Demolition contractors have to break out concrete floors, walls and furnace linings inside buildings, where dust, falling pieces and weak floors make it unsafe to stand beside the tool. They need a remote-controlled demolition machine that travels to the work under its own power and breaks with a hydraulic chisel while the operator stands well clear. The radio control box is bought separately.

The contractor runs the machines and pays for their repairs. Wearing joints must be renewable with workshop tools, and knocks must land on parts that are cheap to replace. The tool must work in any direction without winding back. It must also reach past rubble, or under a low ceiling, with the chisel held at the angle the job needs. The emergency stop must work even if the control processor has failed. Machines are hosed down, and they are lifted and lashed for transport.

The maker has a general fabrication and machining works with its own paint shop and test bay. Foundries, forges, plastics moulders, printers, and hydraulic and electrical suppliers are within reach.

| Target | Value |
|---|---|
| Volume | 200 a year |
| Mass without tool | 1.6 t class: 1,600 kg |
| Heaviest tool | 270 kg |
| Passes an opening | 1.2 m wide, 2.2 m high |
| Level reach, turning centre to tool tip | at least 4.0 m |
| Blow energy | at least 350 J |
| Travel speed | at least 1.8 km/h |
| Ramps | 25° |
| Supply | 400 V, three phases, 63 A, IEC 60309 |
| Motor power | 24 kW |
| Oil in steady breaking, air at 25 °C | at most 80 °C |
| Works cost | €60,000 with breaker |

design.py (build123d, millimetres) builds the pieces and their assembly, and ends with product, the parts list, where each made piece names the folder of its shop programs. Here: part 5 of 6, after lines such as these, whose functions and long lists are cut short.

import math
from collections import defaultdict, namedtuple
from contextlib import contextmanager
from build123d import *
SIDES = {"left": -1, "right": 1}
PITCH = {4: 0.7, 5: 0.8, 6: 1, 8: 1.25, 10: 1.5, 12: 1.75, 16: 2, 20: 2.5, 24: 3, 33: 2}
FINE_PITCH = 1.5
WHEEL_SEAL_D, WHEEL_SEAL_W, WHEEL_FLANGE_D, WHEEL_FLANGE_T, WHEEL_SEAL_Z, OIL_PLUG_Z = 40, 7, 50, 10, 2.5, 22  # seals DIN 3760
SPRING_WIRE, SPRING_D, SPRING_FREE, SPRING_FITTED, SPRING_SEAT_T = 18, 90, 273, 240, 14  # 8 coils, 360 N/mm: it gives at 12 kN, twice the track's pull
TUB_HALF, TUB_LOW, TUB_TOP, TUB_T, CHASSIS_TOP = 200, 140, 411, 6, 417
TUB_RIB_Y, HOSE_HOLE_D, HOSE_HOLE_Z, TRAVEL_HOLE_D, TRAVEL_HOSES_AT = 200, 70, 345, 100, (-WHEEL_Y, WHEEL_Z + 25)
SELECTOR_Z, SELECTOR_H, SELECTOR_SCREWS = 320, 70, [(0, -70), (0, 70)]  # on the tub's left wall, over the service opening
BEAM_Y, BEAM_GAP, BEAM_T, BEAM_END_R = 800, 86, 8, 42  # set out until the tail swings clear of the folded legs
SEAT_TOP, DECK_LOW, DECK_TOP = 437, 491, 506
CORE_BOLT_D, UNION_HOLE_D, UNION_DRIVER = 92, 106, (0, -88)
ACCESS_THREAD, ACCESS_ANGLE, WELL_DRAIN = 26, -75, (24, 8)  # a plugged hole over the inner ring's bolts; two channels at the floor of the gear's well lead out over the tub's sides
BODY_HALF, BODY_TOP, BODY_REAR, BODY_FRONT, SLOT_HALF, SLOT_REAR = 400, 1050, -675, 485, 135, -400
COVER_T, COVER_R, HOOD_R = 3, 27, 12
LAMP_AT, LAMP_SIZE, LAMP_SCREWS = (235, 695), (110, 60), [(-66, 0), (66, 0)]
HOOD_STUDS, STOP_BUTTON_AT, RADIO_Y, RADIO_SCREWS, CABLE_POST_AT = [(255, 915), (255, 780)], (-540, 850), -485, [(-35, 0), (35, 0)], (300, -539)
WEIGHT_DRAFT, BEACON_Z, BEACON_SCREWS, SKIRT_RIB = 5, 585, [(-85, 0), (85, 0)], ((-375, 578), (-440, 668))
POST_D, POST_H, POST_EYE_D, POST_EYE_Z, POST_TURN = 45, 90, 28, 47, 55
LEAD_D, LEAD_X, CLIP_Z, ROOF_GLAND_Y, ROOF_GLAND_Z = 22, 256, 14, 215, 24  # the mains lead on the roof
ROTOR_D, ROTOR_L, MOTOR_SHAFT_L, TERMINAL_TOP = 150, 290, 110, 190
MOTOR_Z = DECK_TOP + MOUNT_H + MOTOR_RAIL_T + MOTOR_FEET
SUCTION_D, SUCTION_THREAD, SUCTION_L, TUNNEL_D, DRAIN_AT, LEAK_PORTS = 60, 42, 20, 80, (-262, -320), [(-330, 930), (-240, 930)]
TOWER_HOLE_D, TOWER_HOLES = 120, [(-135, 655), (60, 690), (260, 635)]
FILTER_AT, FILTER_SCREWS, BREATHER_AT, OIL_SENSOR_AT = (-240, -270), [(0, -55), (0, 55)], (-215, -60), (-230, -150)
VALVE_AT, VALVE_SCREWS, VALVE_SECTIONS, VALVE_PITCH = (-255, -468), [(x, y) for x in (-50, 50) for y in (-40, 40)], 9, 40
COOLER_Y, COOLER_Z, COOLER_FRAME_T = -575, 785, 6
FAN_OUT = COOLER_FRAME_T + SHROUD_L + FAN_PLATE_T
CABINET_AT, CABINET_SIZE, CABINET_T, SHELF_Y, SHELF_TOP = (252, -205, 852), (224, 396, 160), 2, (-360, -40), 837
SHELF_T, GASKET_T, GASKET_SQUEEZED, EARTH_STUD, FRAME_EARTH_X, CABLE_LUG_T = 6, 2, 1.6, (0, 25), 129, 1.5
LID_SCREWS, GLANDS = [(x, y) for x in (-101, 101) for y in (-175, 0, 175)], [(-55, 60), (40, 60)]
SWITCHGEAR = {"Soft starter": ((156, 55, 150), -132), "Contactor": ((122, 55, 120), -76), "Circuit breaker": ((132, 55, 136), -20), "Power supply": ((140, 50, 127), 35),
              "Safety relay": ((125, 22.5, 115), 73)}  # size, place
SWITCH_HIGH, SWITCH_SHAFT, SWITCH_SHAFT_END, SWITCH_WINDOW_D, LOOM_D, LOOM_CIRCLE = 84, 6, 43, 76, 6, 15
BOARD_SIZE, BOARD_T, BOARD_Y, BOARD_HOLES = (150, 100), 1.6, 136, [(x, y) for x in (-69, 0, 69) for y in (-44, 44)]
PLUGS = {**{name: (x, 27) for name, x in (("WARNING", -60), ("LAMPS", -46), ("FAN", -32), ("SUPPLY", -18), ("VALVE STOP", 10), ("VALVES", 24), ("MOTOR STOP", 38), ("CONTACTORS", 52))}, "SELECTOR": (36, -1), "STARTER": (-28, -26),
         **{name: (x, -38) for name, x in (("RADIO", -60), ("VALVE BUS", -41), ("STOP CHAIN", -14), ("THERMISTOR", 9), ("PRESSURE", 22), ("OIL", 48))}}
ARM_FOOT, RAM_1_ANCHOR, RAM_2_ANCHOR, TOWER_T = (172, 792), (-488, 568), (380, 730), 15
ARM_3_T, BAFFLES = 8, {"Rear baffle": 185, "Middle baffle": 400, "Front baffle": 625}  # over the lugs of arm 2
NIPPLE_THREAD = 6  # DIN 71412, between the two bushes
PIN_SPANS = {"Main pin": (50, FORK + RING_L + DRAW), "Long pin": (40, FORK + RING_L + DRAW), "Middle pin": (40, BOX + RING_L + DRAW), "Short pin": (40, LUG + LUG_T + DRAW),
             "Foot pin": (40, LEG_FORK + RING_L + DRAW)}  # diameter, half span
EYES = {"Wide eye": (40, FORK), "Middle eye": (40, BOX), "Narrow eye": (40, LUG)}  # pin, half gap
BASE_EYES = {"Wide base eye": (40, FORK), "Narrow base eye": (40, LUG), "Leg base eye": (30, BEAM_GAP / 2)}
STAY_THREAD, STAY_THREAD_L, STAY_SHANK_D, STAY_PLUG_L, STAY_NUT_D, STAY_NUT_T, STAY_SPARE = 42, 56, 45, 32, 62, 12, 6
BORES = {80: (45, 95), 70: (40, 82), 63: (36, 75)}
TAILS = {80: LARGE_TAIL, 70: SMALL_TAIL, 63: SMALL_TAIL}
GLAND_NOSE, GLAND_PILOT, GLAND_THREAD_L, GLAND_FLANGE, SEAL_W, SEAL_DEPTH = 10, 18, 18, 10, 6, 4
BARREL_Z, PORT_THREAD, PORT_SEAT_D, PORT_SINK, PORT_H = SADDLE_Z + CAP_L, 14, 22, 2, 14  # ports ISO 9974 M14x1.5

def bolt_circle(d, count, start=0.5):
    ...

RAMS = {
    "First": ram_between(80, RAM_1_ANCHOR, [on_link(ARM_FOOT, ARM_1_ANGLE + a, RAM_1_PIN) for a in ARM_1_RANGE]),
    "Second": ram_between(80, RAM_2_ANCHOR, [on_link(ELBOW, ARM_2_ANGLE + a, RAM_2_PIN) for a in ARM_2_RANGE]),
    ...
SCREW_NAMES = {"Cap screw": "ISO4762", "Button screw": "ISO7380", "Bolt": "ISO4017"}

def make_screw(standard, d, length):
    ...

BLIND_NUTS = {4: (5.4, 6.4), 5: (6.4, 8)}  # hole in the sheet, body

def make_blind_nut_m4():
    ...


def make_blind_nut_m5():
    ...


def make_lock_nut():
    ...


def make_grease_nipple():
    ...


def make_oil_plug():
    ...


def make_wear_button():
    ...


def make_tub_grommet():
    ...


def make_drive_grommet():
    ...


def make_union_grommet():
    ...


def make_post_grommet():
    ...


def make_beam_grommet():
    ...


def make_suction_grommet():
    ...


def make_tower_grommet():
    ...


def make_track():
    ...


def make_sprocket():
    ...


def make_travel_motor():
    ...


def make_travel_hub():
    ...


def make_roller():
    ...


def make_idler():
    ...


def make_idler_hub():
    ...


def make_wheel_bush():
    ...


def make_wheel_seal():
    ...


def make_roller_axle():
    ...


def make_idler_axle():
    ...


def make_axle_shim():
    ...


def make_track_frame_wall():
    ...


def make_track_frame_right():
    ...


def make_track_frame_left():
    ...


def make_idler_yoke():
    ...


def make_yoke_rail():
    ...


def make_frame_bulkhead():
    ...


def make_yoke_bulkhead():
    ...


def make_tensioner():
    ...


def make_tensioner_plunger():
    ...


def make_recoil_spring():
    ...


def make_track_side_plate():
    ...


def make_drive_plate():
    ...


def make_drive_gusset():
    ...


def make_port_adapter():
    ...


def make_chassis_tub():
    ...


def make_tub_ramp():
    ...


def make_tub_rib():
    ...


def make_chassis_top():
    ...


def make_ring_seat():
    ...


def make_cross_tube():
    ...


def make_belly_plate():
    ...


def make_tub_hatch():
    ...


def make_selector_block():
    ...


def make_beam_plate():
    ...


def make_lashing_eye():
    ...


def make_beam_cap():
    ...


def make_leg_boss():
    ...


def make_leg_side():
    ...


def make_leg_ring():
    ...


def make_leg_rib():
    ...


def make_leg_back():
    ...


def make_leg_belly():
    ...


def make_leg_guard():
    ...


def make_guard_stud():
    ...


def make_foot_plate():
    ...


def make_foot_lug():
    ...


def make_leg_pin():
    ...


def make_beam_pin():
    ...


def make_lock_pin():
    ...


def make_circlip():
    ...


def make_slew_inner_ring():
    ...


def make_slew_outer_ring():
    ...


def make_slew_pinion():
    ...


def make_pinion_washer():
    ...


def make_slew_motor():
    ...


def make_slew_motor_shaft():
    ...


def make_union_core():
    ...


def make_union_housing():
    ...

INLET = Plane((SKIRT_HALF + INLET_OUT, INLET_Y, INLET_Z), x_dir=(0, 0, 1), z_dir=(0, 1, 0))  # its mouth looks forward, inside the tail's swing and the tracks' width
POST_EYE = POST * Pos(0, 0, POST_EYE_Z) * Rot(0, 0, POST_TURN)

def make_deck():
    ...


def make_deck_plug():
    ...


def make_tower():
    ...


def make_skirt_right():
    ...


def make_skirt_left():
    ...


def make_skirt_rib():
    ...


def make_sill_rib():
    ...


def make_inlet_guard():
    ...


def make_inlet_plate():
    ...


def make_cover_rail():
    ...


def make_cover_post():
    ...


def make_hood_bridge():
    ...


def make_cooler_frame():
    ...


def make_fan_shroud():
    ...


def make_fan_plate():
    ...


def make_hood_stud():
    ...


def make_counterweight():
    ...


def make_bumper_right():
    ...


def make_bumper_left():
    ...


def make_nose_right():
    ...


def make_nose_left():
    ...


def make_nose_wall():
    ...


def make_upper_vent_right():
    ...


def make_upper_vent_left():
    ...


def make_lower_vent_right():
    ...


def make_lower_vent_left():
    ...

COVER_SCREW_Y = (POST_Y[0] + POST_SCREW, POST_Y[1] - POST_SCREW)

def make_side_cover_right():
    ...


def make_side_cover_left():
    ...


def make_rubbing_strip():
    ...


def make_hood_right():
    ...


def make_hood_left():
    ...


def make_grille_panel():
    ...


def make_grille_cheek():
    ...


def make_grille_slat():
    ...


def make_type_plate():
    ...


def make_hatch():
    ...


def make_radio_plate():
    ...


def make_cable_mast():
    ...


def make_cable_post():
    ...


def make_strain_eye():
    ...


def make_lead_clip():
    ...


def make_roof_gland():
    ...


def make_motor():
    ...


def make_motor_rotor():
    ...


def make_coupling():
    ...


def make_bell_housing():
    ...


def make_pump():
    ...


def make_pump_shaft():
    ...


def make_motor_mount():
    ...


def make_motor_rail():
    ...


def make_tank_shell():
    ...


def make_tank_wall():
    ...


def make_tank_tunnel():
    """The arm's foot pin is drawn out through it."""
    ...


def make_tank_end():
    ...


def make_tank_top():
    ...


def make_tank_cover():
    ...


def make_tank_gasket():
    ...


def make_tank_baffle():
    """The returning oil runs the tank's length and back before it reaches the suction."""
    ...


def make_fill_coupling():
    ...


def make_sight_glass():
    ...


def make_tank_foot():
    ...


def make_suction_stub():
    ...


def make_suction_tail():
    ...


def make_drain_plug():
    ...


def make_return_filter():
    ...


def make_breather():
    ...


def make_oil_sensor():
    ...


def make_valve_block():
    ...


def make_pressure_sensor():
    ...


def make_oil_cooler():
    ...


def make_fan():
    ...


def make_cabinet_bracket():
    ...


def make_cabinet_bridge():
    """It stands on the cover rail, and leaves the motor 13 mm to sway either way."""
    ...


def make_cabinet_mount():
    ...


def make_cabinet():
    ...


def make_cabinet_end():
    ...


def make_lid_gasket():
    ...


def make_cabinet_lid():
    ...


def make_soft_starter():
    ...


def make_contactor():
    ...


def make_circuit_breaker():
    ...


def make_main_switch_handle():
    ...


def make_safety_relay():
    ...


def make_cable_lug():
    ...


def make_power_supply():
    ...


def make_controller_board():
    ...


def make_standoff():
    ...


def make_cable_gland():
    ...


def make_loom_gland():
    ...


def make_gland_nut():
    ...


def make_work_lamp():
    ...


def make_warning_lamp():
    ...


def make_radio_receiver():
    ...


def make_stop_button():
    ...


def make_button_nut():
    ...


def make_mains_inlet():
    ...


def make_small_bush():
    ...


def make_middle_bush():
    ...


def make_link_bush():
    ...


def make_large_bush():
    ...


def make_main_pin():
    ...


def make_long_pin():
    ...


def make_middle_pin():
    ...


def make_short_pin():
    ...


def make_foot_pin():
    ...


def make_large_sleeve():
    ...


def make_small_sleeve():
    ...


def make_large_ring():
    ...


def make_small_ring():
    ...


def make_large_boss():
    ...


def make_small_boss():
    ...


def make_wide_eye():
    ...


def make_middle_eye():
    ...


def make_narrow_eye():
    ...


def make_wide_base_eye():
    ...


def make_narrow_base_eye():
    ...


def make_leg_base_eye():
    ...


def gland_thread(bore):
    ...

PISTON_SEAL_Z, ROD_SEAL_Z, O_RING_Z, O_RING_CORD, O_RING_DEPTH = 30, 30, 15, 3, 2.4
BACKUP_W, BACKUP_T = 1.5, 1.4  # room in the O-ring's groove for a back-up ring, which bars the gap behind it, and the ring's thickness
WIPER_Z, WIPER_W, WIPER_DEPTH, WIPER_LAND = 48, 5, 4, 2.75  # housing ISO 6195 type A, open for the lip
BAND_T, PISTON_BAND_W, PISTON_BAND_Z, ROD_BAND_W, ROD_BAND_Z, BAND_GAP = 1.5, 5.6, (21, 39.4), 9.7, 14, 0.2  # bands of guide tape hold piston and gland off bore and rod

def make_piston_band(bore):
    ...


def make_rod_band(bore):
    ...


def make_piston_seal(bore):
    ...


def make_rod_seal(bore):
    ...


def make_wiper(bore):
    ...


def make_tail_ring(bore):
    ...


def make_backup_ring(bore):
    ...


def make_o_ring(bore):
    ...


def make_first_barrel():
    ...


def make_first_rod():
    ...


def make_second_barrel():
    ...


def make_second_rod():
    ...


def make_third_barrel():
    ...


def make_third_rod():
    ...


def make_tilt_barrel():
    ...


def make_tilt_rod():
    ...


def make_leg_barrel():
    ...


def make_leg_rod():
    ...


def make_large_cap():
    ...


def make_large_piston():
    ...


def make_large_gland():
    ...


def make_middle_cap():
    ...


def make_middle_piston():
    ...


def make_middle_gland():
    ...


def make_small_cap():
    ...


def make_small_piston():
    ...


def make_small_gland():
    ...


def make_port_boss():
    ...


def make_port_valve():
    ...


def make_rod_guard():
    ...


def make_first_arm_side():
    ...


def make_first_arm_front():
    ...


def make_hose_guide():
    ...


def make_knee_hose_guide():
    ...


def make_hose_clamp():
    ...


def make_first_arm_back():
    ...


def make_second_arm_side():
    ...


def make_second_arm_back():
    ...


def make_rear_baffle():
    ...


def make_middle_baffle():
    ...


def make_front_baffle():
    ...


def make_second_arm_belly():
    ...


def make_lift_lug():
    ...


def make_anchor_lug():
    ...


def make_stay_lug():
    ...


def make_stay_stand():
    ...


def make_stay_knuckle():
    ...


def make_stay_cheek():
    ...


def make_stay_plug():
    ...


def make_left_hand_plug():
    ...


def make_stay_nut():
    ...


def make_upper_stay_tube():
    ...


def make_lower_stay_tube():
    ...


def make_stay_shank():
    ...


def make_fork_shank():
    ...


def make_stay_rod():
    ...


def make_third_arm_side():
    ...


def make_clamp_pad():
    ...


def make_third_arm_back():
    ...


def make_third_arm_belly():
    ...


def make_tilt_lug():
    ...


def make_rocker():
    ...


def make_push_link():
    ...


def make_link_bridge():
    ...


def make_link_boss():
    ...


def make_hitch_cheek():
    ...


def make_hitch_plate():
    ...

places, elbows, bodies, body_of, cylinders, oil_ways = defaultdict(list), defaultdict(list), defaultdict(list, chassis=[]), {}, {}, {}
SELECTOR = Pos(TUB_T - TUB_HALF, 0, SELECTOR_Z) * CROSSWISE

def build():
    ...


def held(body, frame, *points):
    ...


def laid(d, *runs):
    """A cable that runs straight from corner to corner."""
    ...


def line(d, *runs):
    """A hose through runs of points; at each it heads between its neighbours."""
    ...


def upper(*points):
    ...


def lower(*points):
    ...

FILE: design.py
def wiring():
    x, y, z = CABINET_AT
    front, rear, z, floor = y + CABINET_SIZE[1] / 2, y - CABINET_SIZE[1] / 2, z + GLANDS[0][1], z + CABINET_T
    mains, feed, valve_top, earth_z = x - GLANDS[0][0], x - GLANDS[1][0], DECK_TOP + 75 + VALVE_SECTIONS * VALVE_PITCH, CABINET_AT[2] + EARTH_STUD[1] + 18

    def plug(name, high):
        dx, dy = PLUGS[name]
        return [(x + dx + 2, y + BOARD_Y + dy, floor + at) for at in (10, high)]

    def terminal(name, side, dy, high):
        (w, _, h), row = SWITCHGEAR[name]
        return [(x + side * (w / 2 - 20), y + row + dy, floor + at) for at in (high, 0.7 * h)]

    def leaving(start, gland, k, *points):
        (dx, dz), side, (_, row, high) = bolt_circle(LOOM_CIRCLE, 6)[k], x + (95 if gland else -95), start[1]
        return laid(LOOM_D, upper(*start, (side, row, high), (side, rear + 32, high), *[(x + GLANDS[gland][0] + dx, rear + at, z + dz) for at in (32, 10, -30, -55)], *points))

    def loom(name, gland, k, *points):
        return leaving(plug(name, 42 + 7 * k), gland, k, *points)

    def earth(*points):
        return {**laid(6, upper(*points)), "finish": "green plastic"}

    return [
        line(LEAD_D, held("slew", INLET.location, (0, 0, -36), (0, 0, -56)), upper((440, -600, 655), (392, -632, 760)), held("slew", POST_EYE, (-18, -140, -150), (-6, -112, -38), (0, -28, 0), (0, 0, 0), (0, 28, 0)),
             upper((LEAD_X - 2, -485, 1080), *[(LEAD_X, at + end, BODY_TOP + CLIP_Z) for at in COVER_SCREW_Y for end in (-14, 0, 14)], *[(LEAD_X, ROOF_GLAND_Y - at, BODY_TOP + ROOF_GLAND_Z) for at in (70, 50, 25)])),
        laid(LEAD_D, upper((LEAD_X, ROOF_GLAND_Y, BODY_TOP + 5), (LEAD_X, ROOF_GLAND_Y, z), (mains, 85, z), (mains, front - 65, z), (mains, y + 80, floor + 120), (mains, y + 20, floor + 120), terminal("Circuit breaker", 1, 8, 0)[1])),
        laid(LEAD_D, upper(terminal("Soft starter", -1, 14, 0)[1], (feed - 20, y - 90, floor + 125), (feed - 20, y + 80, floor + 120), (feed, front - 65, z), (feed, 110, z), (feed + 10, 160, MOTOR_Z + TERMINAL_TOP))),  # to the motor
        laid(10, upper(*terminal("Circuit breaker", -1, -18, 108)[::-1], *terminal("Contactor", -1, 18, 108))),
        laid(10, upper(*terminal("Contactor", 1, -18, 135)[::-1], *terminal("Soft starter", 1, 18, 135))),
        laid(6, upper(*terminal("Circuit breaker", -1, 18, 106)[::-1], *terminal("Power supply", -1, -14, 106))),
        laid(6, upper(*plug("SUPPLY", 102), *terminal("Power supply", -1, 22, 102))),
        laid(6, upper(*plug("CONTACTORS", 100), (x + 80, y + 100, floor + 100), (x + 80, y - 74, floor + 100), *terminal("Contactor", 1, 0, 100))),
        laid(6, upper(*plug("VALVE STOP", 140), *terminal("Safety relay", -1, 6, 140))),
        laid(6, upper(*plug("MOTOR STOP", 102), *terminal("Safety relay", 1, 7, 102))),
        laid(6, upper(*plug("STOP CHAIN", 126), *terminal("Safety relay", -1, -6, 126))),
        laid(4, upper(*plug("THERMISTOR", 144), (x + 10, y - 104, floor + 144))),
        laid(6, upper(*plug("STARTER", 70), (x - 80, y + 110, floor + 70), (x - 80, y - 132, floor + 70), (x - 80, y - 132, floor + 130), *terminal("Soft starter", -1, 0, 130))),  # control supply, run command and fault signal
        laid(4, upper(*terminal("Soft starter", -1, -18, 143)[::-1], (x - 62, y - 94, floor + 143), *terminal("Contactor", -1, -18, 143))),  # the starter's fault contact, in series with the coil
        laid(4, upper(*terminal("Contactor", 1, 18, 143)[::-1], *terminal("Safety relay", 1, -3, 143))),  # the mirror contact, in the relay's reset loop
        *[earth((x, front - 7, earth_z), (x, front - 30, z + 10), (core, front - 30, z + 14), (core, front - 12, z + 9)) for core in (mains, feed)],
        earth((x, rear + 7, earth_z), (x, rear + 20, floor + 105), (x + 82, rear + 20, floor + 112), (x + 82, y + 40, floor + 112), *terminal("Power supply", 1, 0, 103)),
        *[earth((x, end + 5 * e, earth_z), (x - 20, end + 40 * e, earth_z - 20), (FRAME_EARTH_X, end + 40 * e, SHELF_TOP + 15), (FRAME_EARTH_X, shelf + 18 * e, SHELF_TOP + 4)) for e, end, shelf in zip((-1, 1), (rear, front), SHELF_Y)],
        loom("VALVES", 0, 0, (120, -480, 965), (-190, -480, 975), (VALVE_AT[0] + 35, VALVE_AT[1] - 15, valve_top)),
        loom("VALVE BUS", 0, 1, (120, -472, 972), (-190, -460, 980), (VALVE_AT[0] + 35, VALVE_AT[1] + 15, valve_top)),
        loom("PRESSURE", 0, 2, (120, -465, 985), (-190, -468, 1025), (*VALVE_AT, valve_top + 75), (*VALVE_AT, valve_top + 45)),
        loom("OIL", 0, 3, (120, -455, 995), (-120, -440, 1005), (-165, -330, 1005), (-170, -150, 1010), (OIL_SENSOR_AT[0] + 10, OIL_SENSOR_AT[1], 1010)),
        loom("FAN", 0, 4, (110, -470, 880), (20, COOLER_Y + FAN_OUT + 70, COOLER_Z + 30), (20, COOLER_Y + FAN_OUT + 44, COOLER_Z + 30)),
        loom("RADIO", 0, 5, (100, -490, 950), (0, RADIO_Y + 4, 1000), (0, RADIO_Y + 4, BODY_TOP + COVER_T)),
        leaving(terminal("Safety relay", 1, -7, 97)[::-1], 1, 0, (BODY_HALF - 38, -490, STOP_BUTTON_AT[1]), (BODY_HALF - 38, STOP_BUTTON_AT[0] + 10, STOP_BUTTON_AT[1])),
        leaving(terminal("Safety relay", 1, 0, 104)[::-1], 1, 5, (220, -505, 940), (100, -500, 950), (0, RADIO_Y - 4, 1000), (0, RADIO_Y - 4, BODY_TOP + COVER_T)),
        loom("WARNING", 1, 1, (335, -470, 800), (335, -480, 590), (265, -495, BEACON_Z), (230, -555, BEACON_Z), (0, -555, BEACON_Z), (0, BODY_REAR - 2, BEACON_Z)),
        loom("LAMPS", 1, 2, (376, -453, 890), (376, 230, 850), (330, 340, 820), (LAMP_AT[0], BODY_FRONT - 38, 800), (LAMP_AT[0], BODY_FRONT - 36, LAMP_AT[1] + LAMP_SIZE[1] / 2)),
        loom("LAMPS", 1, 3, (220, -490, 990), (-120, -452, 1015), (-150, -330, 995), (-150, 255, 995), (-200, 310, 880), (-LAMP_AT[0], 390, LAMP_AT[1]), (-LAMP_AT[0], BODY_FRONT - 45, LAMP_AT[1])),
        loom("SELECTOR", 1, 4, (200, -470, 850), (72, -430, 760), (72, -200, 710), (15, 0, 640), (15, 0, CHASSIS_TOP + 178)),
        laid(LOOM_D, lower((-18, 0, CHASSIS_TOP - 55), (-18, 0, 335), (-30, 65, SELECTOR_Z - 28)), held("chassis", SELECTOR, (28, 65, SELECTOR_H + 50))),
    ]


# ---------------------------------------------------------------- Parts list

S355, S235, DC01, ALLOY, DUCTILE, BRONZE = "structural steel S355", "mild steel S235", "steel DC01", "alloy steel 42CrMo4", "ductile iron", "phosphor bronze"
YELLOW, DARK, GREY, LIGHT, BLACK, RUBBER = "#d39d35 paint", "#2c2c2d paint", "#47484b paint", "#8b867e paint", "#161617 paint", "black rubber"
CYLINDER_SIZES = {"Large": 80, "Middle": 70, "Small": 63}
shapes = {}


def handed(*names):
    return [f"{name} {hand}" for name in names for hand in SIDES]


def sized(*names):
    return [f"{size} {name}" for name in names for size in CYLINDER_SIZES]


MADE = [
    (S355, DARK, ["Chassis top", "Ring seat", "Cross tube", "Tub rib", "Yoke rail", "Tub ramp", "Lashing eye", "Track frame wall", "Frame bulkhead", "Yoke bulkhead", "Drive plate", "Drive gusset", "Tub hatch", "Beam plate", "Beam cap", "Leg boss", "Idler", "Idler hub", "Belly plate", "Foot lug", "Deck", "Tower",
                  "Cover rail", "Hood bridge", "Cooler frame", "Fan plate", "Cable mast", "Hood stud", "Motor rail", "Rubbing strip", "Stay stand", "Lift lug", "Anchor lug", "Rocker", "Push link", "Link boss", "Link bridge", "Hitch cheek", "Hitch plate"]),
    (S235, DARK, ["Chassis tub", *handed("Track frame"), "Idler yoke", "Foot plate", "Cover post", "Fan shroud", "Cabinet bracket", "Cabinet bridge", "Tank baffle", "Tank cover", "Tank shell", "Tank wall", "Tank end", "Tank top", "Tank foot", "Tank tunnel", "Suction stub"]),
    (S355, YELLOW, ["Leg side", "Leg ring", "Leg rib", "Leg back", "Leg belly", "First arm side", "First arm front", "First arm back", "Second arm side", "Third arm side", "Third arm back", "Third arm belly", "Stay lug", "Tilt lug",
                    "Large ring", "Small ring", "Large boss", "Small boss", *BAFFLES]),
    (S235, YELLOW, ["Second arm back", "Second arm belly", "Hose guide", "Knee hose guide", "Clamp pad"]),
    (DC01, YELLOW, [*handed("Nose", "Side cover"), "Nose wall", "Hatch", "Radio plate", "Leg guard", "Track side plate", "Type plate"]),
    (DC01, GREY, [*handed("Hood"), "Grille panel", "Grille cheek", "Grille slat"]),
    (DC01, DARK, ["Cabinet", "Cabinet end", "Cabinet lid"]),
    (S235, GREY, [*handed("Skirt"), "Skirt rib", "Sill rib", "Inlet guard", "Inlet plate"]),
    (S355, GREY, ["Wear button"]),
    (DUCTILE, GREY, ["Counterweight", *handed("Bumper")]),
    ("PA12", "#202021 plastic", handed("Upper vent", "Lower vent")),
    (S235, LIGHT, ["Upper shell front", "Upper shell rear", "Lower shell front", "Lower shell rear", "Breaker collar", "Rod guard"]),
    (S355, LIGHT, ["Breaker cap", "Breaker lid", "Breaker guide", "Breaker waist", "Breaker sole", "Window frame"]),
    (S355, BLACK, [*[f"{kind} barrel" for kind in RAMS], *sized("cap"), *EYES, *BASE_EYES, "Port boss", "Guard stud", "Stay knuckle", "Stay plug", "Left hand plug", "Upper stay tube", "Lower stay tube",
                   "Stay rod", "Stay shank", "Fork shank", "Stay cheek", "Cable post"]),
    (S355, "chrome", [f"{kind} rod" for kind in RAMS]),
    (DUCTILE, "blackened steel", sized("gland")),
    ("steel C45", "blackened steel", ["Large piston"]),
    (DUCTILE, "blackened steel", ["Middle piston", "Small piston"]),
    (BRONZE, "bronze", [*sized("bush"), "Wheel bush"]),
    ("hardened shaft steel", "steel", ["Roller axle", "Idler axle"]),
    (ALLOY, "blackened steel", [*PIN_SPANS, "Leg pin", "Beam pin", "Large sleeve", "Small sleeve", "Slew pinion"]),
    (S355, "zinc steel", ["Pinion washer"]),
    ("steel C45", DARK, ["Roller"]),
    ("wear steel 450 HB", DARK, ["Sprocket"]),
    ("rubber EPDM", RUBBER, ["Lid gasket"]),
    ("rubber NBR", RUBBER, ["Tank gasket"]),
    ("FR4", "green plastic", ["Controller board"]),
]
TRAVEL_DRIVE = "hydraulic travel motor with planetary gearbox 50:1 and spring-applied brake, 1000 N m"
SLEW_RING = "four-point ball slewing bearing 550 x 56 with lip seals, 75 internal teeth of module 5"
SLEW_MOTOR = "orbital hydraulic motor 315 cm3 with spring-applied brake and crossover relief valves"
UNION = "rotary union, 7 oil ways, with slip ring 24 V, 6 ways of 5 A"
MOTOR = "force-ventilated square-frame induction motor 132L, B34 with face FT215, 400 V 24 kW 1450 rpm, class H, with blower (IC416) and winding thermistors"
PUMP = "load-sensing axial piston pump 48 cm3, 230 bar, with power regulator set to 155 N m, SAE B"
TENSIONER = f"track tensioner: grease ram with recoil spring {SPRING_WIRE} x {SPRING_D} x {SPRING_FREE}, preloaded to 12 kN"
HAMMER = "hydraulic breaker percussion cylinder 400 J with 65 mm chisel and two retainer bars"
BOUGHT = {  # what it is, material, finish, grams, threads
    "Track": ("rubber track 230 x 72 x 39 with steel cords", "rubber", "#262524 rubber", 50000, ()),
    "Travel motor": (TRAVEL_DRIVE, "cast iron", DARK, 13000, (10, PORT_THREAD)),
    "Travel hub": (TRAVEL_DRIVE, "cast iron", GREY, 13000, (10,)),
    "Tensioner": (TENSIONER, "steel", DARK, 5000, (12,)),
    "Tensioner plunger": (TENSIONER, "steel", DARK, 2400, (12,)),
    "Recoil spring": (TENSIONER, "spring steel", DARK, 4500, ()),

    "Wheel seal": (f"shaft seal with dust lip DIN 3760 AS 30 x {WHEEL_SEAL_D} x {WHEEL_SEAL_W} NBR", "rubber NBR", RUBBER, 7, ()),
    "Oil plug": ("screw plug M6 with seal", "steel", "zinc steel", 4, (NIPPLE_THREAD,)),
    "Lock pin": ("slotted spring pin ISO 8752 6 x 18", "spring steel", "blackened steel", 2.5, ()),
    "Axle shim": (f"hardened shim washer 13 x {WHEEL_FLANGE_D} x 1, picked from a set of 0.25 to 2 mm", "steel", "steel", 14, ()),
    "Port adapter": ("long straight hose adapter M14x1.5 with seal", "steel", "zinc steel", 95, (PORT_THREAD,)),
    "Deck plug": ("screw plug DIN 908 M26x1.5 with seal", "steel", "zinc steel", 80, (ACCESS_THREAD,)),
    "Stay nut": ("slotted round nut DIN 1804 M42x1.5", "steel", "blackened steel", 140, (STAY_THREAD,)),
    "Left hand nut": ("slotted round nut DIN 1804 M42x1.5 LH", "steel", "blackened steel", 140, (STAY_THREAD,)),
    "Hose clamp": ("twin hose clamp DIN 3015-3 for 22 mm, with cover plate", "PP", "black plastic", 70, ()),
    "Selector block": ("outrigger selector valve block with four solenoids 24 V 12 W and load-holding valves", "steel", BLACK, 9000, (8,)),
    "Circlip": ("circlip DIN 471 30 x 1.5", "spring steel", "blackened steel", 4, ()),
    "Slew inner ring": (SLEW_RING, "steel", "blackened steel", 20000, ()),
    "Slew outer ring": (SLEW_RING, "steel", "blackened steel", 22000, (12,)),
    "Slew motor": (SLEW_MOTOR, "cast iron", BLACK, 16000, ()),
    "Slew motor shaft": (SLEW_MOTOR, "steel", "steel", 1100, (12,)),
    "Union core": (UNION, "steel", "steel", 4000, (8,)),
    "Union housing": (UNION, "cast iron", BLACK, 6000, (8,)),
    "Motor": (MOTOR, "aluminium", GREY, 105000, (12,)),
    "Motor rotor": (MOTOR, "steel", "steel", 42000, ()),
    "Coupling": ("jaw coupling size 42 with keyed hubs, bores 42 H7 and 7/8 inch", "aluminium", "aluminium", 1800, ()),
    "Bell housing": ("bell housing 250 to SAE B", "aluminium", "aluminium", 3500, (12,)),
    "Pump": (PUMP, "cast iron", BLACK, 19000, ()),
    "Pump shaft": (PUMP, "steel", "steel", 460, ()),
    "Motor mount": ("rubber mount 50 x 30, 70 Shore A, M10 stud and nut", "steel", RUBBER, 160, (10,)),
    "Cabinet mount": ("rubber mount 25 x 15, M6 stud and nut", "steel", RUBBER, 25, (6,)),
    "Return filter": ("tank-top return filter 100 l/min", "aluminium", BLACK, 1600, ()),
    "Breather": ("filler breather M22x1.5", "PA6", "black plastic", 120, (22,)),
    "Oil sensor": ("oil level and temperature sensor 24 V, M22x1.5", "brass", "brass", 220, (22,)),
    "Valve block": ("proportional load-sensing valve block, 9 closed-centre sections with main and port relief valves, 24 V, CAN", "cast iron", BLACK, 32000, (10, PORT_THREAD)),
    "Pressure sensor": ("pressure sensor 400 bar 24 V, M14x1.5", "stainless steel", "steel", 80, (PORT_THREAD,)),
    "Port valve": ("swivel elbow M14x1.5 with hose-burst valve", "steel", "zinc steel", 80, (PORT_THREAD,)),
    "Oil cooler": ("oil cooler core 380 x 316 x 58", "aluminium", BLACK, 7000, (8,)),
    "Fan": ("axial fan 280 mm 24 V 120 W with guard", "PA6", "black plastic", 1900, ()),
    "Soft starter": ("soft starter 400 V 30 kW, control 24 V, with overload and phase-order relay", "PC", "grey plastic", 1400, ()),
    "Contactor": ("contactor 400 V 65 A with mirror contact, coil 24 V", "PC", "grey plastic", 900, ()),
    "Power supply": ("power supply 400 V to 24 V 20 A with input fuses and 15 A output fuse", "aluminium", "aluminium", 1000, ()),
    "Circuit breaker": ("motor circuit breaker and isolator 400 V 63 A, three poles", "PC", "grey plastic", 950, ()),
    "Main switch handle": ("side handle for the isolator, lockable, IP65, 22 mm fixing", "PC", "red plastic", 90, (22,)),
    "Safety relay": ("safety relay 24 V, two channels with monitored reset, force-guided contacts 8 A", "PC", "yellow plastic", 200, ()),
    "Cable lug": ("ring cable lug 10 mm2 for M6", "copper", "zinc steel", 3, ()),
    "Lock nut": ("ISO7040 M6", "steel", "zinc steel", 3, ()),
    "Grease nipple": ("grease nipple DIN 71412 A M6", "steel", "zinc steel", 3, (NIPPLE_THREAD,)),
    "Link bush": ("self-lubricating flanged bush 40 x 46, bronze with graphite plugs", BRONZE, "bronze", 160, ()),
    "Lock washer": ("wedge-locking washer pair for M16", "steel", "zinc steel", 7, ()),
    "Suction tail": ("hose tail M42x1.5 for 38 mm hose, with seal", "steel", "zinc steel", 250, (SUCTION_THREAD,)),
    "Drain plug": ("magnetic drain plug M14x1.5 with seal", "steel", "zinc steel", 30, (PORT_THREAD,)),
    "Fill coupling": ("flat-face filling nipple M14x1.5 with seal", "steel", "zinc steel", 50, (PORT_THREAD,)),
    "Sight glass": ("oil sight glass M14x1.5 with seal", "brass", "brass", 25, (PORT_THREAD,)),
    "Tail ring": ("O-ring NBR 25 x 2", "rubber NBR", RUBBER, 0.4, ()),
    "Large tail ring": ("O-ring NBR 31 x 2, 90 Shore A", "rubber NBR", RUBBER, 0.4, ()),
    **{f"Blind nut M{d}": (f"self-clinching blind nut M{d}", "steel", "zinc steel", 2, (d,)) for d in BLIND_NUTS},
    **{f"{name} grommet": (f"rubber grommet {d} x {t}", "rubber NBR", RUBBER, round(d * (t + 16) / 80), ())
       for name, d, t in (("Tub", HOSE_HOLE_D, TUB_T), ("Beam", HOSE_HOLE_D, BEAM_T), ("Suction", HOSE_HOLE_D, TOWER_T), ("Tower", TOWER_HOLE_D, TOWER_T),
                          ("Drive", TRAVEL_HOLE_D, TUB_T), ("Union", UNION_HOLE_D, DECK_TOP - DECK_LOW), ("Post", POST_EYE_D, POST_D))},
    **{f"{size} wiper": (f"rod wiper NBR {BORES[bore][0]} x {BORES[bore][0] + 2 * WIPER_DEPTH}", "rubber NBR", RUBBER, 2, ()) for size, bore in CYLINDER_SIZES.items()},
    "Standoff": ("STANDOFF M3x8", "steel", "zinc steel", 0.4, ()),
    "Cable gland": ("cable gland M32x1.5", "PA6", "black plastic", 30, (32,)),
    "Loom gland": ("cable gland M32x1.5 with sealing insert for 6 leads of 6 mm, IP68", "PA6", "black plastic", 35, (32,)),
    "Roof gland": ("elbow cable gland M32x1.5", "PA6", "black plastic", 60, (32,)),
    "Lead clip": ("rubber-lined cable clamp DIN 3016 22 x 20", "steel", RUBBER, 25, ()),
    "Strain eye": ("eye bolt M12, strain relief for the trailing cable", "steel", "blackened steel", 130, (12,)),
    "Gland nut": ("gland lock nut M32x1.5", "PA6", "black plastic", 6, (32,)),
    "Work lamp": ("LED work lamp 24 V 18 W", "aluminium", "#d8dadc plastic", 450, ()),
    "Warning lamp": ("LED motion warning lamp 24 V 3 W", "PC", "black plastic", 80, ()),
    "Radio receiver": ("two-way radio receiver 24 V with aerial, CAN and stop relay", "PC", "black plastic", 260, (5,)),
    "Stop button": ("emergency stop button 22 mm, two channels, 24 V", "PC", "red plastic", 60, (22,)),
    "Button nut": ("button lock nut M22x1.5", "PA6", "black plastic", 3, (22,)),
    "Mains inlet": ("IEC 60309 inlet 400 V 63 A, five poles, with cable gland", "PA6", "#303032 plastic", 700, (6,)),
    "Buffer": ("breaker buffer 150 x 130 x 30", "rubber", RUBBER, 500, ()),
    "Wear liner": ("breaker wear liner 150 x 130, polyurethane", "TPU", "black plastic", 130, ()),
    "Nose liner": ("breaker nose liner 85, polyurethane", "TPU", "black plastic", 110, ()),
    "Breaker cell": (HAMMER, "steel", DARK, 115000, ()),
    "Chisel": (HAMMER, "steel", "#55504a paint", 17000, ()),
    **{f"{size} piston seal": (f"double-acting piston seal {bore} x {bore - 2 * SEAL_DEPTH}, polyurethane 55 Shore D on an energiser, 400 bar at a gap of 0.3", "TPU", "blue plastic", 6, ()) for size, bore in CYLINDER_SIZES.items()},
    **{f"{size} rod seal": (f"U-cup rod seal {BORES[bore][0]} x {BORES[bore][0] + 2 * SEAL_DEPTH}, polyurethane 95 Shore A, 400 bar at a gap of 0.3", "TPU", "blue plastic", 4, ()) for size, bore in CYLINDER_SIZES.items()},
    **{f"{size} O-ring": (f"O-ring NBR {bore - 5} x {O_RING_CORD}", "rubber NBR", RUBBER, 2, ()) for size, bore in CYLINDER_SIZES.items()},
    **{f"{size} back-up ring": (f"slit back-up ring PTFE {bore - 2 * O_RING_DEPTH:.1f} x {bore} x {BACKUP_T}", "PTFE", "grey plastic", 2, ()) for size, bore in CYLINDER_SIZES.items()},
    **{f"{size} piston band": (f"guide tape PTFE-bronze {PISTON_BAND_W} x {BAND_T}, cut for a bore of {bore}", "PTFE", "grey plastic", 4, ()) for size, bore in CYLINDER_SIZES.items()},
    **{f"{size} rod band": (f"guide tape PTFE-bronze {ROD_BAND_W} x {BAND_T}, cut for a rod of {BORES[bore][0]}", "PTFE", "grey plastic", 4, ()) for size, bore in CYLINDER_SIZES.items()},
}


def copies(piece, shape):
    shapes[piece] = shape
    return [place * shape for place in places[piece]]


def round_faces(shape, d):
    """The holes and shanks of that diameter: whether each is a shank, and its two ends."""
    found = {}
    for face in shape.faces().filter_by(GeomType.CYLINDER):
        if face.radius and abs(2 * face.radius - d) < 1e-3:
            axis, point = face.axis_of_rotation, face.position_at(0.5, 0.5)
            on_axis = lambda p: axis.position + axis.direction * (Vector(p) - axis.position).dot(axis.direction)
            ends = sorted((on_axis(v) for v in face.vertices()), key=lambda p: p.dot(axis.direction))
            key = (face.normal_at(point).dot(point - on_axis(point)) > 0, *(tuple(round(c, 3) for c in p) for p in (ends[0], ends[-1])))
            found[key] = found.get(key, 0) + face.area
    return [key for key, area in found.items() if area > 0.7 * math.pi * d * math.dist(*key[1:])]


def threads_of(piece, sizes):
    return [{"male": male, "d": d, "pitch": PITCH.get(d, FINE_PITCH), "from": a, "to": b} for d in sizes for male, a, b in round_faces(shapes[piece], d)]


def parts_list():
    pieces = {name: {"folder": name.lower().replace(" ", "_"), "material": material, "finish": finish} for material, finish, names in MADE for name in names}
    for kind, ram in RAMS.items():
        pieces[f"{kind} barrel"]["threads"] = threads_of(f"{kind} barrel", [gland_thread(ram.bore)])
        pieces[f"{kind} rod"]["threads"] = threads_of(f"{kind} rod", [TAILS[ram.bore].thread])
    for size, bore in CYLINDER_SIZES.items():
        pieces[f"{size} gland"]["threads"] = threads_of(f"{size} gland", [gland_thread(bore)])
        pieces[f"{size} piston"]["threads"] = threads_of(f"{size} piston", [TAILS[bore].thread])
    for name in ("Stay plug", "Left hand plug", "Stay shank", "Fork shank", "Stay rod"):
        pieces[name]["threads"] = threads_of(name, [STAY_THREAD])
    for name, (what, material, finish, grams, sizes) in BOUGHT.items():
        pieces[name] = {"bought": what, "material": material, "finish": finish, "grams": grams, **({"threads": threads_of(name, sizes)} if sizes else {})}
    for name in sized("piston band", "rod band", "back-up ring"):
        pieces[name]["flexible"] = True
    for name in places:
        kind, _, size = name.rpartition(" ")
        if kind in SCREW_NAMES:
            pieces[name] = {"bought": f"{SCREW_NAMES[kind]} {size}"}
    return pieces


if __name__ == "__main__":
    build()
    assembly = Compound(children=[
        *copies("Chassis tub", make_chassis_tub()),  # Chassis tub
        *copies("Cross tube", make_cross_tube()),  # Cross tube
        *copies("Tub rib", make_tub_rib()),  # Tub rib
        *copies("Tub ramp", make_tub_ramp()),  # Tub ramp
        *copies("Chassis top", make_chassis_top()),  # Chassis top
        *copies("Ring seat", make_ring_seat()),  # Ring seat
        *copies("Track frame wall", make_track_frame_wall()),  # Track frame wall
        *copies("Track frame left", make_track_frame_left()),  # Track frame left
        *copies("Frame bulkhead", make_frame_bulkhead()),  # Frame bulkhead
        *copies("Drive plate", make_drive_plate()),  # Drive plate
        *copies("Drive gusset", make_drive_gusset()),  # Drive gusset
        *copies("Track frame right", make_track_frame_right()),  # Track frame right
        *copies("Beam plate", make_beam_plate()),  # Beam plate
        *copies("Beam cap", make_beam_cap()),  # Beam cap
        *copies("Leg boss", make_leg_boss()),  # Leg boss
        *copies("Leg ring", make_leg_ring()),  # Leg ring
        *copies("Lashing eye", make_lashing_eye()),  # Lashing eye
        *copies("Small bush", make_small_bush()),  # Small bush
        *copies("Grease nipple", make_grease_nipple()),  # Grease nipple
        *copies("Tub grommet", make_tub_grommet()),  # Tub grommet
        *copies("Drive grommet", make_drive_grommet()),  # Drive grommet
        *copies("Union grommet", make_union_grommet()),  # Union grommet
        *copies("Post grommet", make_post_grommet()),  # Post grommet
        *copies("Beam grommet", make_beam_grommet()),  # Beam grommet
        *copies("Idler yoke", make_idler_yoke()),  # Idler yoke
        *copies("Yoke bulkhead", make_yoke_bulkhead()),  # Yoke bulkhead
        *copies("Yoke rail", make_yoke_rail()),  # Yoke rail
        *copies("Button screw M8x20", make_screw("ISO7380", 8, 20)),  # Button screw M8x20
        *copies("Tensioner", make_tensioner()),  # Tensioner
        *copies("Tensioner plunger", make_tensioner_plunger()),  # Tensioner plunger
        *copies("Recoil spring", make_recoil_spring()),  # Recoil spring
        *copies("Bolt M12x30", make_screw("ISO4017", 12, 30)),  # Bolt M12x30
        *copies("Idler", make_idler()),  # Idler
        *copies("Idler hub", make_idler_hub()),  # Idler hub
        *copies("Wheel bush", make_wheel_bush()),  # Wheel bush
        *copies("Wheel seal", make_wheel_seal()),  # Wheel seal
        *copies("Oil plug", make_oil_plug()),  # Oil plug
        *copies("Idler axle", make_idler_axle()),  # Idler axle
        *copies("Axle shim", make_axle_shim()),  # Axle shim
        *copies("Bolt M12x25", make_screw("ISO4017", 12, 25)),  # Bolt M12x25
        *copies("Roller", make_roller()),  # Roller
        *copies("Roller axle", make_roller_axle()),  # Roller axle
        *copies("Travel motor", make_travel_motor()),  # Travel motor
        *copies("Travel hub", make_travel_hub()),  # Travel hub
        *copies("Port adapter", make_port_adapter()),  # Port adapter
        *copies("Cap screw M10x30", make_screw("ISO4762", 10, 30)),  # Cap screw M10x30
        *copies("Sprocket", make_sprocket()),  # Sprocket
        *copies("Cap screw M10x35", make_screw("ISO4762", 10, 35)),  # Cap screw M10x35
        *copies("Track side plate", make_track_side_plate()),  # Track side plate
        *copies("Button screw M6x10", make_screw("ISO7380", 6, 10)),  # Button screw M6x10
        *copies("Track", make_track()),  # Track
        *copies("Leg barrel", make_leg_barrel()),  # Leg barrel
        *copies("Middle cap", make_middle_cap()),  # Middle cap
        *copies("Leg base eye", make_leg_base_eye()),  # Leg base eye
        *copies("Port boss", make_port_boss()),  # Port boss
        *copies("Guard stud", make_guard_stud()),  # Guard stud
        *copies("Leg rod", make_leg_rod()),  # Leg rod
        *copies("Middle gland", make_middle_gland()),  # Middle gland
        *copies("Middle rod seal", make_rod_seal(70)),  # Middle rod seal
        *copies("Middle wiper", make_wiper(70)),  # Middle wiper
        *copies("Middle O-ring", make_o_ring(70)),  # Middle O-ring
        *copies("Middle back-up ring", make_backup_ring(70)),  # Middle back-up ring
        *copies("Tail ring", make_tail_ring(70)),  # Tail ring
        *copies("Middle piston", make_middle_piston()),  # Middle piston
        *copies("Middle piston seal", make_piston_seal(70)),  # Middle piston seal
        *copies("Middle piston band", make_piston_band(70)),  # Middle piston band
        *copies("Middle rod band", make_rod_band(70)),  # Middle rod band
        *copies("Port valve", make_port_valve()),  # Port valve
        *copies("Leg guard", make_leg_guard()),  # Leg guard
        *copies("Button screw M8x12", make_screw("ISO7380", 8, 12)),  # Button screw M8x12
        *copies("Beam pin", make_beam_pin()),  # Beam pin
        *copies("Circlip", make_circlip()),  # Circlip
        *copies("Lock pin", make_lock_pin()),  # Lock pin
        *copies("Leg side", make_leg_side()),  # Leg side
        *copies("Leg back", make_leg_back()),  # Leg back
        *copies("Leg belly", make_leg_belly()),  # Leg belly
        *copies("Leg rib", make_leg_rib()),  # Leg rib
        *copies("Wear button", make_wear_button()),  # Wear button
        *copies("Leg pin", make_leg_pin()),  # Leg pin
        *copies("Foot pin", make_foot_pin()),  # Foot pin
        *copies("Foot plate", make_foot_plate()),  # Foot plate
        *copies("Foot lug", make_foot_lug()),  # Foot lug
        *copies("Union core", make_union_core()),  # Union core
        *copies("Union housing", make_union_housing()),  # Union housing
        *copies("Cap screw M8x20", make_screw("ISO4762", 8, 20)),  # Cap screw M8x20
        *copies("Belly plate", make_belly_plate()),  # Belly plate
        *copies("Tub hatch", make_tub_hatch()),  # Tub hatch
        *copies("Selector block", make_selector_block()),  # Selector block
        *copies("Cap screw M6x12", make_screw("ISO4762", 6, 12)),  # Cap screw M6x12
        *copies("Slew inner ring", make_slew_inner_ring()),  # Slew inner ring
        *copies("Slew outer ring", make_slew_outer_ring()),  # Slew outer ring
        *copies("Cap screw M12x50", make_screw("ISO4762", 12, 50)),  # Cap screw M12x50
        *copies("Deck", make_deck()),  # Deck
        *copies("Deck plug", make_deck_plug()),  # Deck plug
        *copies("Tower", make_tower()),  # Tower
        *copies("Large ring", make_large_ring()),  # Large ring
        *copies("Small ring", make_small_ring()),  # Small ring
        *copies("Skirt left", make_skirt_left()),  # Skirt left
        *copies("Cover rail", make_cover_rail()),  # Cover rail
        *copies("Cover post", make_cover_post()),  # Cover post
        *copies("Skirt right", make_skirt_right()),  # Skirt right
        *copies("Skirt rib", make_skirt_rib()),  # Skirt rib
        *copies("Sill rib", make_sill_rib()),  # Sill rib
        *copies("Inlet guard", make_inlet_guard()),  # Inlet guard
        *copies("Inlet plate", make_inlet_plate()),  # Inlet plate
        *copies("Cabinet bracket", make_cabinet_bracket()),  # Cabinet bracket
        *copies("Cabinet bridge", make_cabinet_bridge()),  # Cabinet bridge
        *copies("Cooler frame", make_cooler_frame()),  # Cooler frame
        *copies("Fan shroud", make_fan_shroud()),  # Fan shroud
        *copies("Fan plate", make_fan_plate()),  # Fan plate
        *copies("Hood stud", make_hood_stud()),  # Hood stud
        *copies("Hood bridge", make_hood_bridge()),  # Hood bridge
        *copies("Tower grommet", make_tower_grommet()),  # Tower grommet
        *copies("Suction grommet", make_suction_grommet()),  # Suction grommet
        *copies("Cap screw M12x35", make_screw("ISO4762", 12, 35)),  # Cap screw M12x35
        *copies("Cap screw M12x16", make_screw("ISO4762", 12, 16)),  # Cap screw M12x16
        *copies("Slew motor", make_slew_motor()),  # Slew motor
        *copies("Slew motor shaft", make_slew_motor_shaft()),  # Slew motor shaft
        *copies("Slew pinion", make_slew_pinion()),  # Slew pinion
        *copies("Pinion washer", make_pinion_washer()),  # Pinion washer
        *copies("Cap screw M12x30", make_screw("ISO4762", 12, 30)),  # Cap screw M12x30
        *copies("First barrel", make_first_barrel()),  # First barrel
        *copies("Large cap", make_large_cap()),  # Large cap
        *copies("Wide eye", make_wide_eye()),  # Wide eye
        *copies("Wide base eye", make_wide_base_eye()),  # Wide base eye
        *copies("Middle bush", make_middle_bush()),  # Middle bush
        *copies("First rod", make_first_rod()),  # First rod
        *copies("Middle eye", make_middle_eye()),  # Middle eye
        *copies("Large gland", make_large_gland()),  # Large gland
        *copies("Large rod seal", make_rod_seal(80)),  # Large rod seal
        *copies("Large wiper", make_wiper(80)),  # Large wiper
        *copies("Large O-ring", make_o_ring(80)),  # Large O-ring
        *copies("Large back-up ring", make_backup_ring(80)),  # Large back-up ring
        *copies("Large tail ring", make_tail_ring(80)),  # Large tail ring
        *copies("Large piston", make_large_piston()),  # Large piston
        *copies("Large piston seal", make_piston_seal(80)),  # Large piston seal
        *copies("Large piston band", make_piston_band(80)),  # Large piston band
        *copies("Large rod band", make_rod_band(80)),  # Large rod band
        *copies("Long pin", make_long_pin()),  # Long pin
        *copies("Small sleeve", make_small_sleeve()),  # Small sleeve
        *copies("First arm side", make_first_arm_side()),  # First arm side
        *copies("First arm front", make_first_arm_front()),  # First arm front
        *copies("First arm back", make_first_arm_back()),  # First arm back
        *copies("Hose guide", make_hose_guide()),  # Hose guide
        *copies("Large boss", make_large_boss()),  # Large boss
        *copies("Large bush", make_large_bush()),  # Large bush
        *copies("Main pin", make_main_pin()),  # Main pin
        *copies("Large sleeve", make_large_sleeve()),  # Large sleeve
        *copies("Middle pin", make_middle_pin()),  # Middle pin
        *copies("Fan", make_fan()),  # Fan
        *copies("Cap screw M6x10", make_screw("ISO4762", 6, 10)),  # Cap screw M6x10
        *copies("Oil cooler", make_oil_cooler()),  # Oil cooler
        *copies("Valve block", make_valve_block()),  # Valve block
        *copies("Bolt M10x30", make_screw("ISO4017", 10, 30)),  # Bolt M10x30
        *copies("Pressure sensor", make_pressure_sensor()),  # Pressure sensor
        *copies("Tank shell", make_tank_shell()),  # Tank shell
        *copies("Tank wall", make_tank_wall()),  # Tank wall
        *copies("Tank end", make_tank_end()),  # Tank end
        *copies("Suction stub", make_suction_stub()),  # Suction stub
        *copies("Tank tunnel", make_tank_tunnel()),  # Tank tunnel
        *copies("Tank top", make_tank_top()),  # Tank top
        *copies("Tank baffle", make_tank_baffle()),  # Tank baffle
        *copies("Tank gasket", make_tank_gasket()),  # Tank gasket
        *copies("Tank cover", make_tank_cover()),  # Tank cover
        *copies("Fill coupling", make_fill_coupling()),  # Fill coupling
        *copies("Sight glass", make_sight_glass()),  # Sight glass
        *copies("Tank foot", make_tank_foot()),  # Tank foot
        *copies("Drain plug", make_drain_plug()),  # Drain plug
        *copies("Suction tail", make_suction_tail()),  # Suction tail
        *copies("Return filter", make_return_filter()),  # Return filter
        *copies("Cap screw M6x16", make_screw("ISO4762", 6, 16)),  # Cap screw M6x16
        *copies("Breather", make_breather()),  # Breather
        *copies("Oil sensor", make_oil_sensor()),  # Oil sensor
        *copies("Motor", make_motor()),  # Motor
        *copies("Motor rotor", make_motor_rotor()),  # Motor rotor
        *copies("Coupling", make_coupling()),  # Coupling
        *copies("Bell housing", make_bell_housing()),  # Bell housing
        *copies("Pump", make_pump()),  # Pump
        *copies("Pump shaft", make_pump_shaft()),  # Pump shaft
        *copies("Motor rail", make_motor_rail()),  # Motor rail
        *copies("Motor mount", make_motor_mount()),  # Motor mount
        *copies("Bolt M10x25", make_screw("ISO4017", 10, 25)),  # Bolt M10x25
        *copies("Second arm side", make_second_arm_side()),  # Second arm side
        *copies("Second arm back", make_second_arm_back()),  # Second arm back
        *copies("Second arm belly", make_second_arm_belly()),  # Second arm belly
        *copies("Rear baffle", make_rear_baffle()),  # Rear baffle
        *copies("Middle baffle", make_middle_baffle()),  # Middle baffle
        *copies("Front baffle", make_front_baffle()),  # Front baffle
        *copies("Lift lug", make_lift_lug()),  # Lift lug
        *copies("Anchor lug", make_anchor_lug()),  # Anchor lug
        *copies("Stay lug", make_stay_lug()),  # Stay lug
        *copies("Stay stand", make_stay_stand()),  # Stay stand
        *copies("Knee hose guide", make_knee_hose_guide()),  # Knee hose guide
        *copies("Second barrel", make_second_barrel()),  # Second barrel
        *copies("Second rod", make_second_rod()),  # Second rod
        *copies("Narrow eye", make_narrow_eye()),  # Narrow eye
        *copies("Narrow base eye", make_narrow_base_eye()),  # Narrow base eye
        *copies("Short pin", make_short_pin()),  # Short pin
        *copies("Third arm side", make_third_arm_side()),  # Third arm side
        *copies("Third arm back", make_third_arm_back()),  # Third arm back
        *copies("Third arm belly", make_third_arm_belly()),  # Third arm belly
        *copies("Tilt lug", make_tilt_lug()),  # Tilt lug
        *copies("Clamp pad", make_clamp_pad()),  # Clamp pad
        *copies("Hose clamp", make_hose_clamp()),  # Hose clamp
        *copies("Cap screw M8x45", make_screw("ISO4762", 8, 45)),  # Cap screw M8x45
        *copies("Small boss", make_small_boss()),  # Small boss
        *copies("Third barrel", make_third_barrel()),  # Third barrel
        *copies("Third rod", make_third_rod()),  # Third rod
        *copies("Rod guard", make_rod_guard()),  # Rod guard
        *copies("Stay knuckle", make_stay_knuckle()),  # Stay knuckle
        *copies("Stay plug", make_stay_plug()),  # Stay plug
        *copies("Left hand plug", make_left_hand_plug()),  # Left hand plug
        *copies("Stay shank", make_stay_shank()),  # Stay shank
        *copies("Fork shank", make_fork_shank()),  # Fork shank
        *copies("Stay cheek", make_stay_cheek()),  # Stay cheek
        *copies("Stay nut", make_stay_nut()),  # Stay nut
        *copies("Left hand nut", make_stay_nut()),  # Left hand nut
        *copies("Upper stay tube", make_upper_stay_tube()),  # Upper stay tube
        *copies("Lower stay tube", make_lower_stay_tube()),  # Lower stay tube
        *copies("Stay rod", make_stay_rod()),  # Stay rod
        *copies("Tilt barrel", make_tilt_barrel()),  # Tilt barrel
        *copies("Small cap", make_small_cap()),  # Small cap
        *copies("Tilt rod", make_tilt_rod()),  # Tilt rod
        *copies("Small gland", make_small_gland()),  # Small gland
        *copies("Small rod seal", make_rod_seal(63)),  # Small rod seal
        *copies("Small wiper", make_wiper(63)),  # Small wiper
        *copies("Small O-ring", make_o_ring(63)),  # Small O-ring
        *copies("Small back-up ring", make_backup_ring(63)),  # Small back-up ring
        *copies("Small piston", make_small_piston()),  # Small piston
        *copies("Small piston seal", make_piston_seal(63)),  # Small piston seal
        *copies("Small piston band", make_piston_band(63)),  # Small piston band
        *copies("Small rod band", make_rod_band(63)),  # Small rod band
        *copies("Hitch plate", make_hitch_plate()),  # Hitch plate
        *copies("Hitch cheek", make_hitch_cheek()),  # Hitch cheek
        *copies("Link bridge", make_link_bridge()),  # Link bridge
        *copies("Push link", make_push_link()),  # Push link
        *copies("Link boss", make_link_boss()),  # Link boss
        *copies("Link bush", make_link_bush()),  # Link bush
        *copies("Rocker", make_rocker()),  # Rocker
        *copies("Cabinet mount", make_cabinet_mount()),  # Cabinet mount
        *copies("Cabinet", make_cabinet()),  # Cabinet
        *copies("Cabinet end", make_cabinet_end()),  # Cabinet end
        *copies("Blind nut M4", make_blind_nut_m4()),  # Blind nut M4
        *copies("Cable lug", make_cable_lug()),  # Cable lug
        *copies("Lock nut", make_lock_nut()),  # Lock nut
        *copies("Standoff", make_standoff()),  # Standoff
        *copies("Controller board", make_controller_board()),  # Controller board
        *copies("Cap screw M3x6", make_screw("ISO4762", 3, 6)),  # Cap screw M3x6
        *copies("Soft starter", make_soft_starter()),  # Soft starter
        *copies("Cap screw M4x10", make_screw("ISO4762", 4, 10)),  # Cap screw M4x10
        *copies("Contactor", make_contactor()),  # Contactor
        *copies("Circuit breaker", make_circuit_breaker()),  # Circuit breaker
        *copies("Power supply", make_power_supply()),  # Power supply
        *copies("Safety relay", make_safety_relay()),  # Safety relay
        *copies("Main switch handle", make_main_switch_handle()),  # Main switch handle
        *copies("Cap screw M6x8", make_screw("ISO4762", 6, 8)),  # Cap screw M6x8
        *copies("Cable gland", make_cable_gland()),  # Cable gland
        *copies("Loom gland", make_loom_gland()),  # Loom gland
        *copies("Roof gland", make_roof_gland()),  # Roof gland
        *copies("Gland nut", make_gland_nut()),  # Gland nut
        *copies("Lid gasket", make_lid_gasket()),  # Lid gasket
        *copies("Cabinet lid", make_cabinet_lid()),  # Cabinet lid
        *copies("Button screw M4x10", make_screw("ISO7380", 4, 10)),  # Button screw M4x10
        *copies("Counterweight", make_counterweight()),  # Counterweight
        *copies("Warning lamp", make_warning_lamp()),  # Warning lamp
        *copies("Button screw M6x16", make_screw("ISO7380", 6, 16)),  # Button screw M6x16

        *copies("Mains inlet", make_mains_inlet()),  # Mains inlet
        *copies("Side cover left", make_side_cover_left()),  # Side cover left
        *copies("Bumper left", make_bumper_left()),  # Bumper left
        *copies("Nose left", make_nose_left()),  # Nose left
        *copies("Nose wall", make_nose_wall()),  # Nose wall
        *copies("Blind nut M5", make_blind_nut_m5()),  # Blind nut M5
        *copies("Upper vent left", make_upper_vent_left()),  # Upper vent left
        *copies("Button screw M5x20", make_screw("ISO7380", 5, 20)),  # Button screw M5x20
        *copies("Lower vent left", make_lower_vent_left()),  # Lower vent left
        *copies("Work lamp", make_work_lamp()),  # Work lamp
        *copies("Button screw M5x12", make_screw("ISO7380", 5, 12)),  # Button screw M5x12
        *copies("Rubbing strip", make_rubbing_strip()),  # Rubbing strip
        *copies("Hood left", make_hood_left()),  # Hood left
        *copies("Side cover right", make_side_cover_right()),  # Side cover right
        *copies("Bumper right", make_bumper_right()),  # Bumper right
        *copies("Nose right", make_nose_right()),  # Nose right
        *copies("Upper vent right", make_upper_vent_right()),  # Upper vent right
        *copies("Lower vent right", make_lower_vent_right()),  # Lower vent right
        *copies("Hood right", make_hood_right()),  # Hood right
        *copies("Stop button", make_stop_button()),  # Stop button
        *copies("Button nut", make_button_nut()),  # Button nut
        *copies("Cable post", make_cable_post()),  # Cable post
        *copies("Cable mast", make_cable_mast()),  # Cable mast
        *copies("Cap screw M10x25", make_screw("ISO4762", 10, 25)),  # Cap screw M10x25
        *copies("Strain eye", make_strain_eye()),  # Strain eye
        *copies("Lead clip", make_lead_clip()),  # Lead clip
        *copies("Button screw M8x16", make_screw("ISO7380", 8, 16)),  # Button screw M8x16
        *copies("Grille panel", make_grille_panel()),  # Grille panel
        *copies("Grille cheek", make_grille_cheek()),  # Grille cheek
        *copies("Grille slat", make_grille_slat()),  # Grille slat
        *copies("Type plate", make_type_plate()),  # Type plate
        *copies("Button screw M5x10", make_screw("ISO7380", 5, 10)),  # Button screw M5x10
        *copies("Hatch", make_hatch()),  # Hatch
        *copies("Radio plate", make_radio_plate()),  # Radio plate
        *copies("Radio receiver", make_radio_receiver()),  # Radio receiver
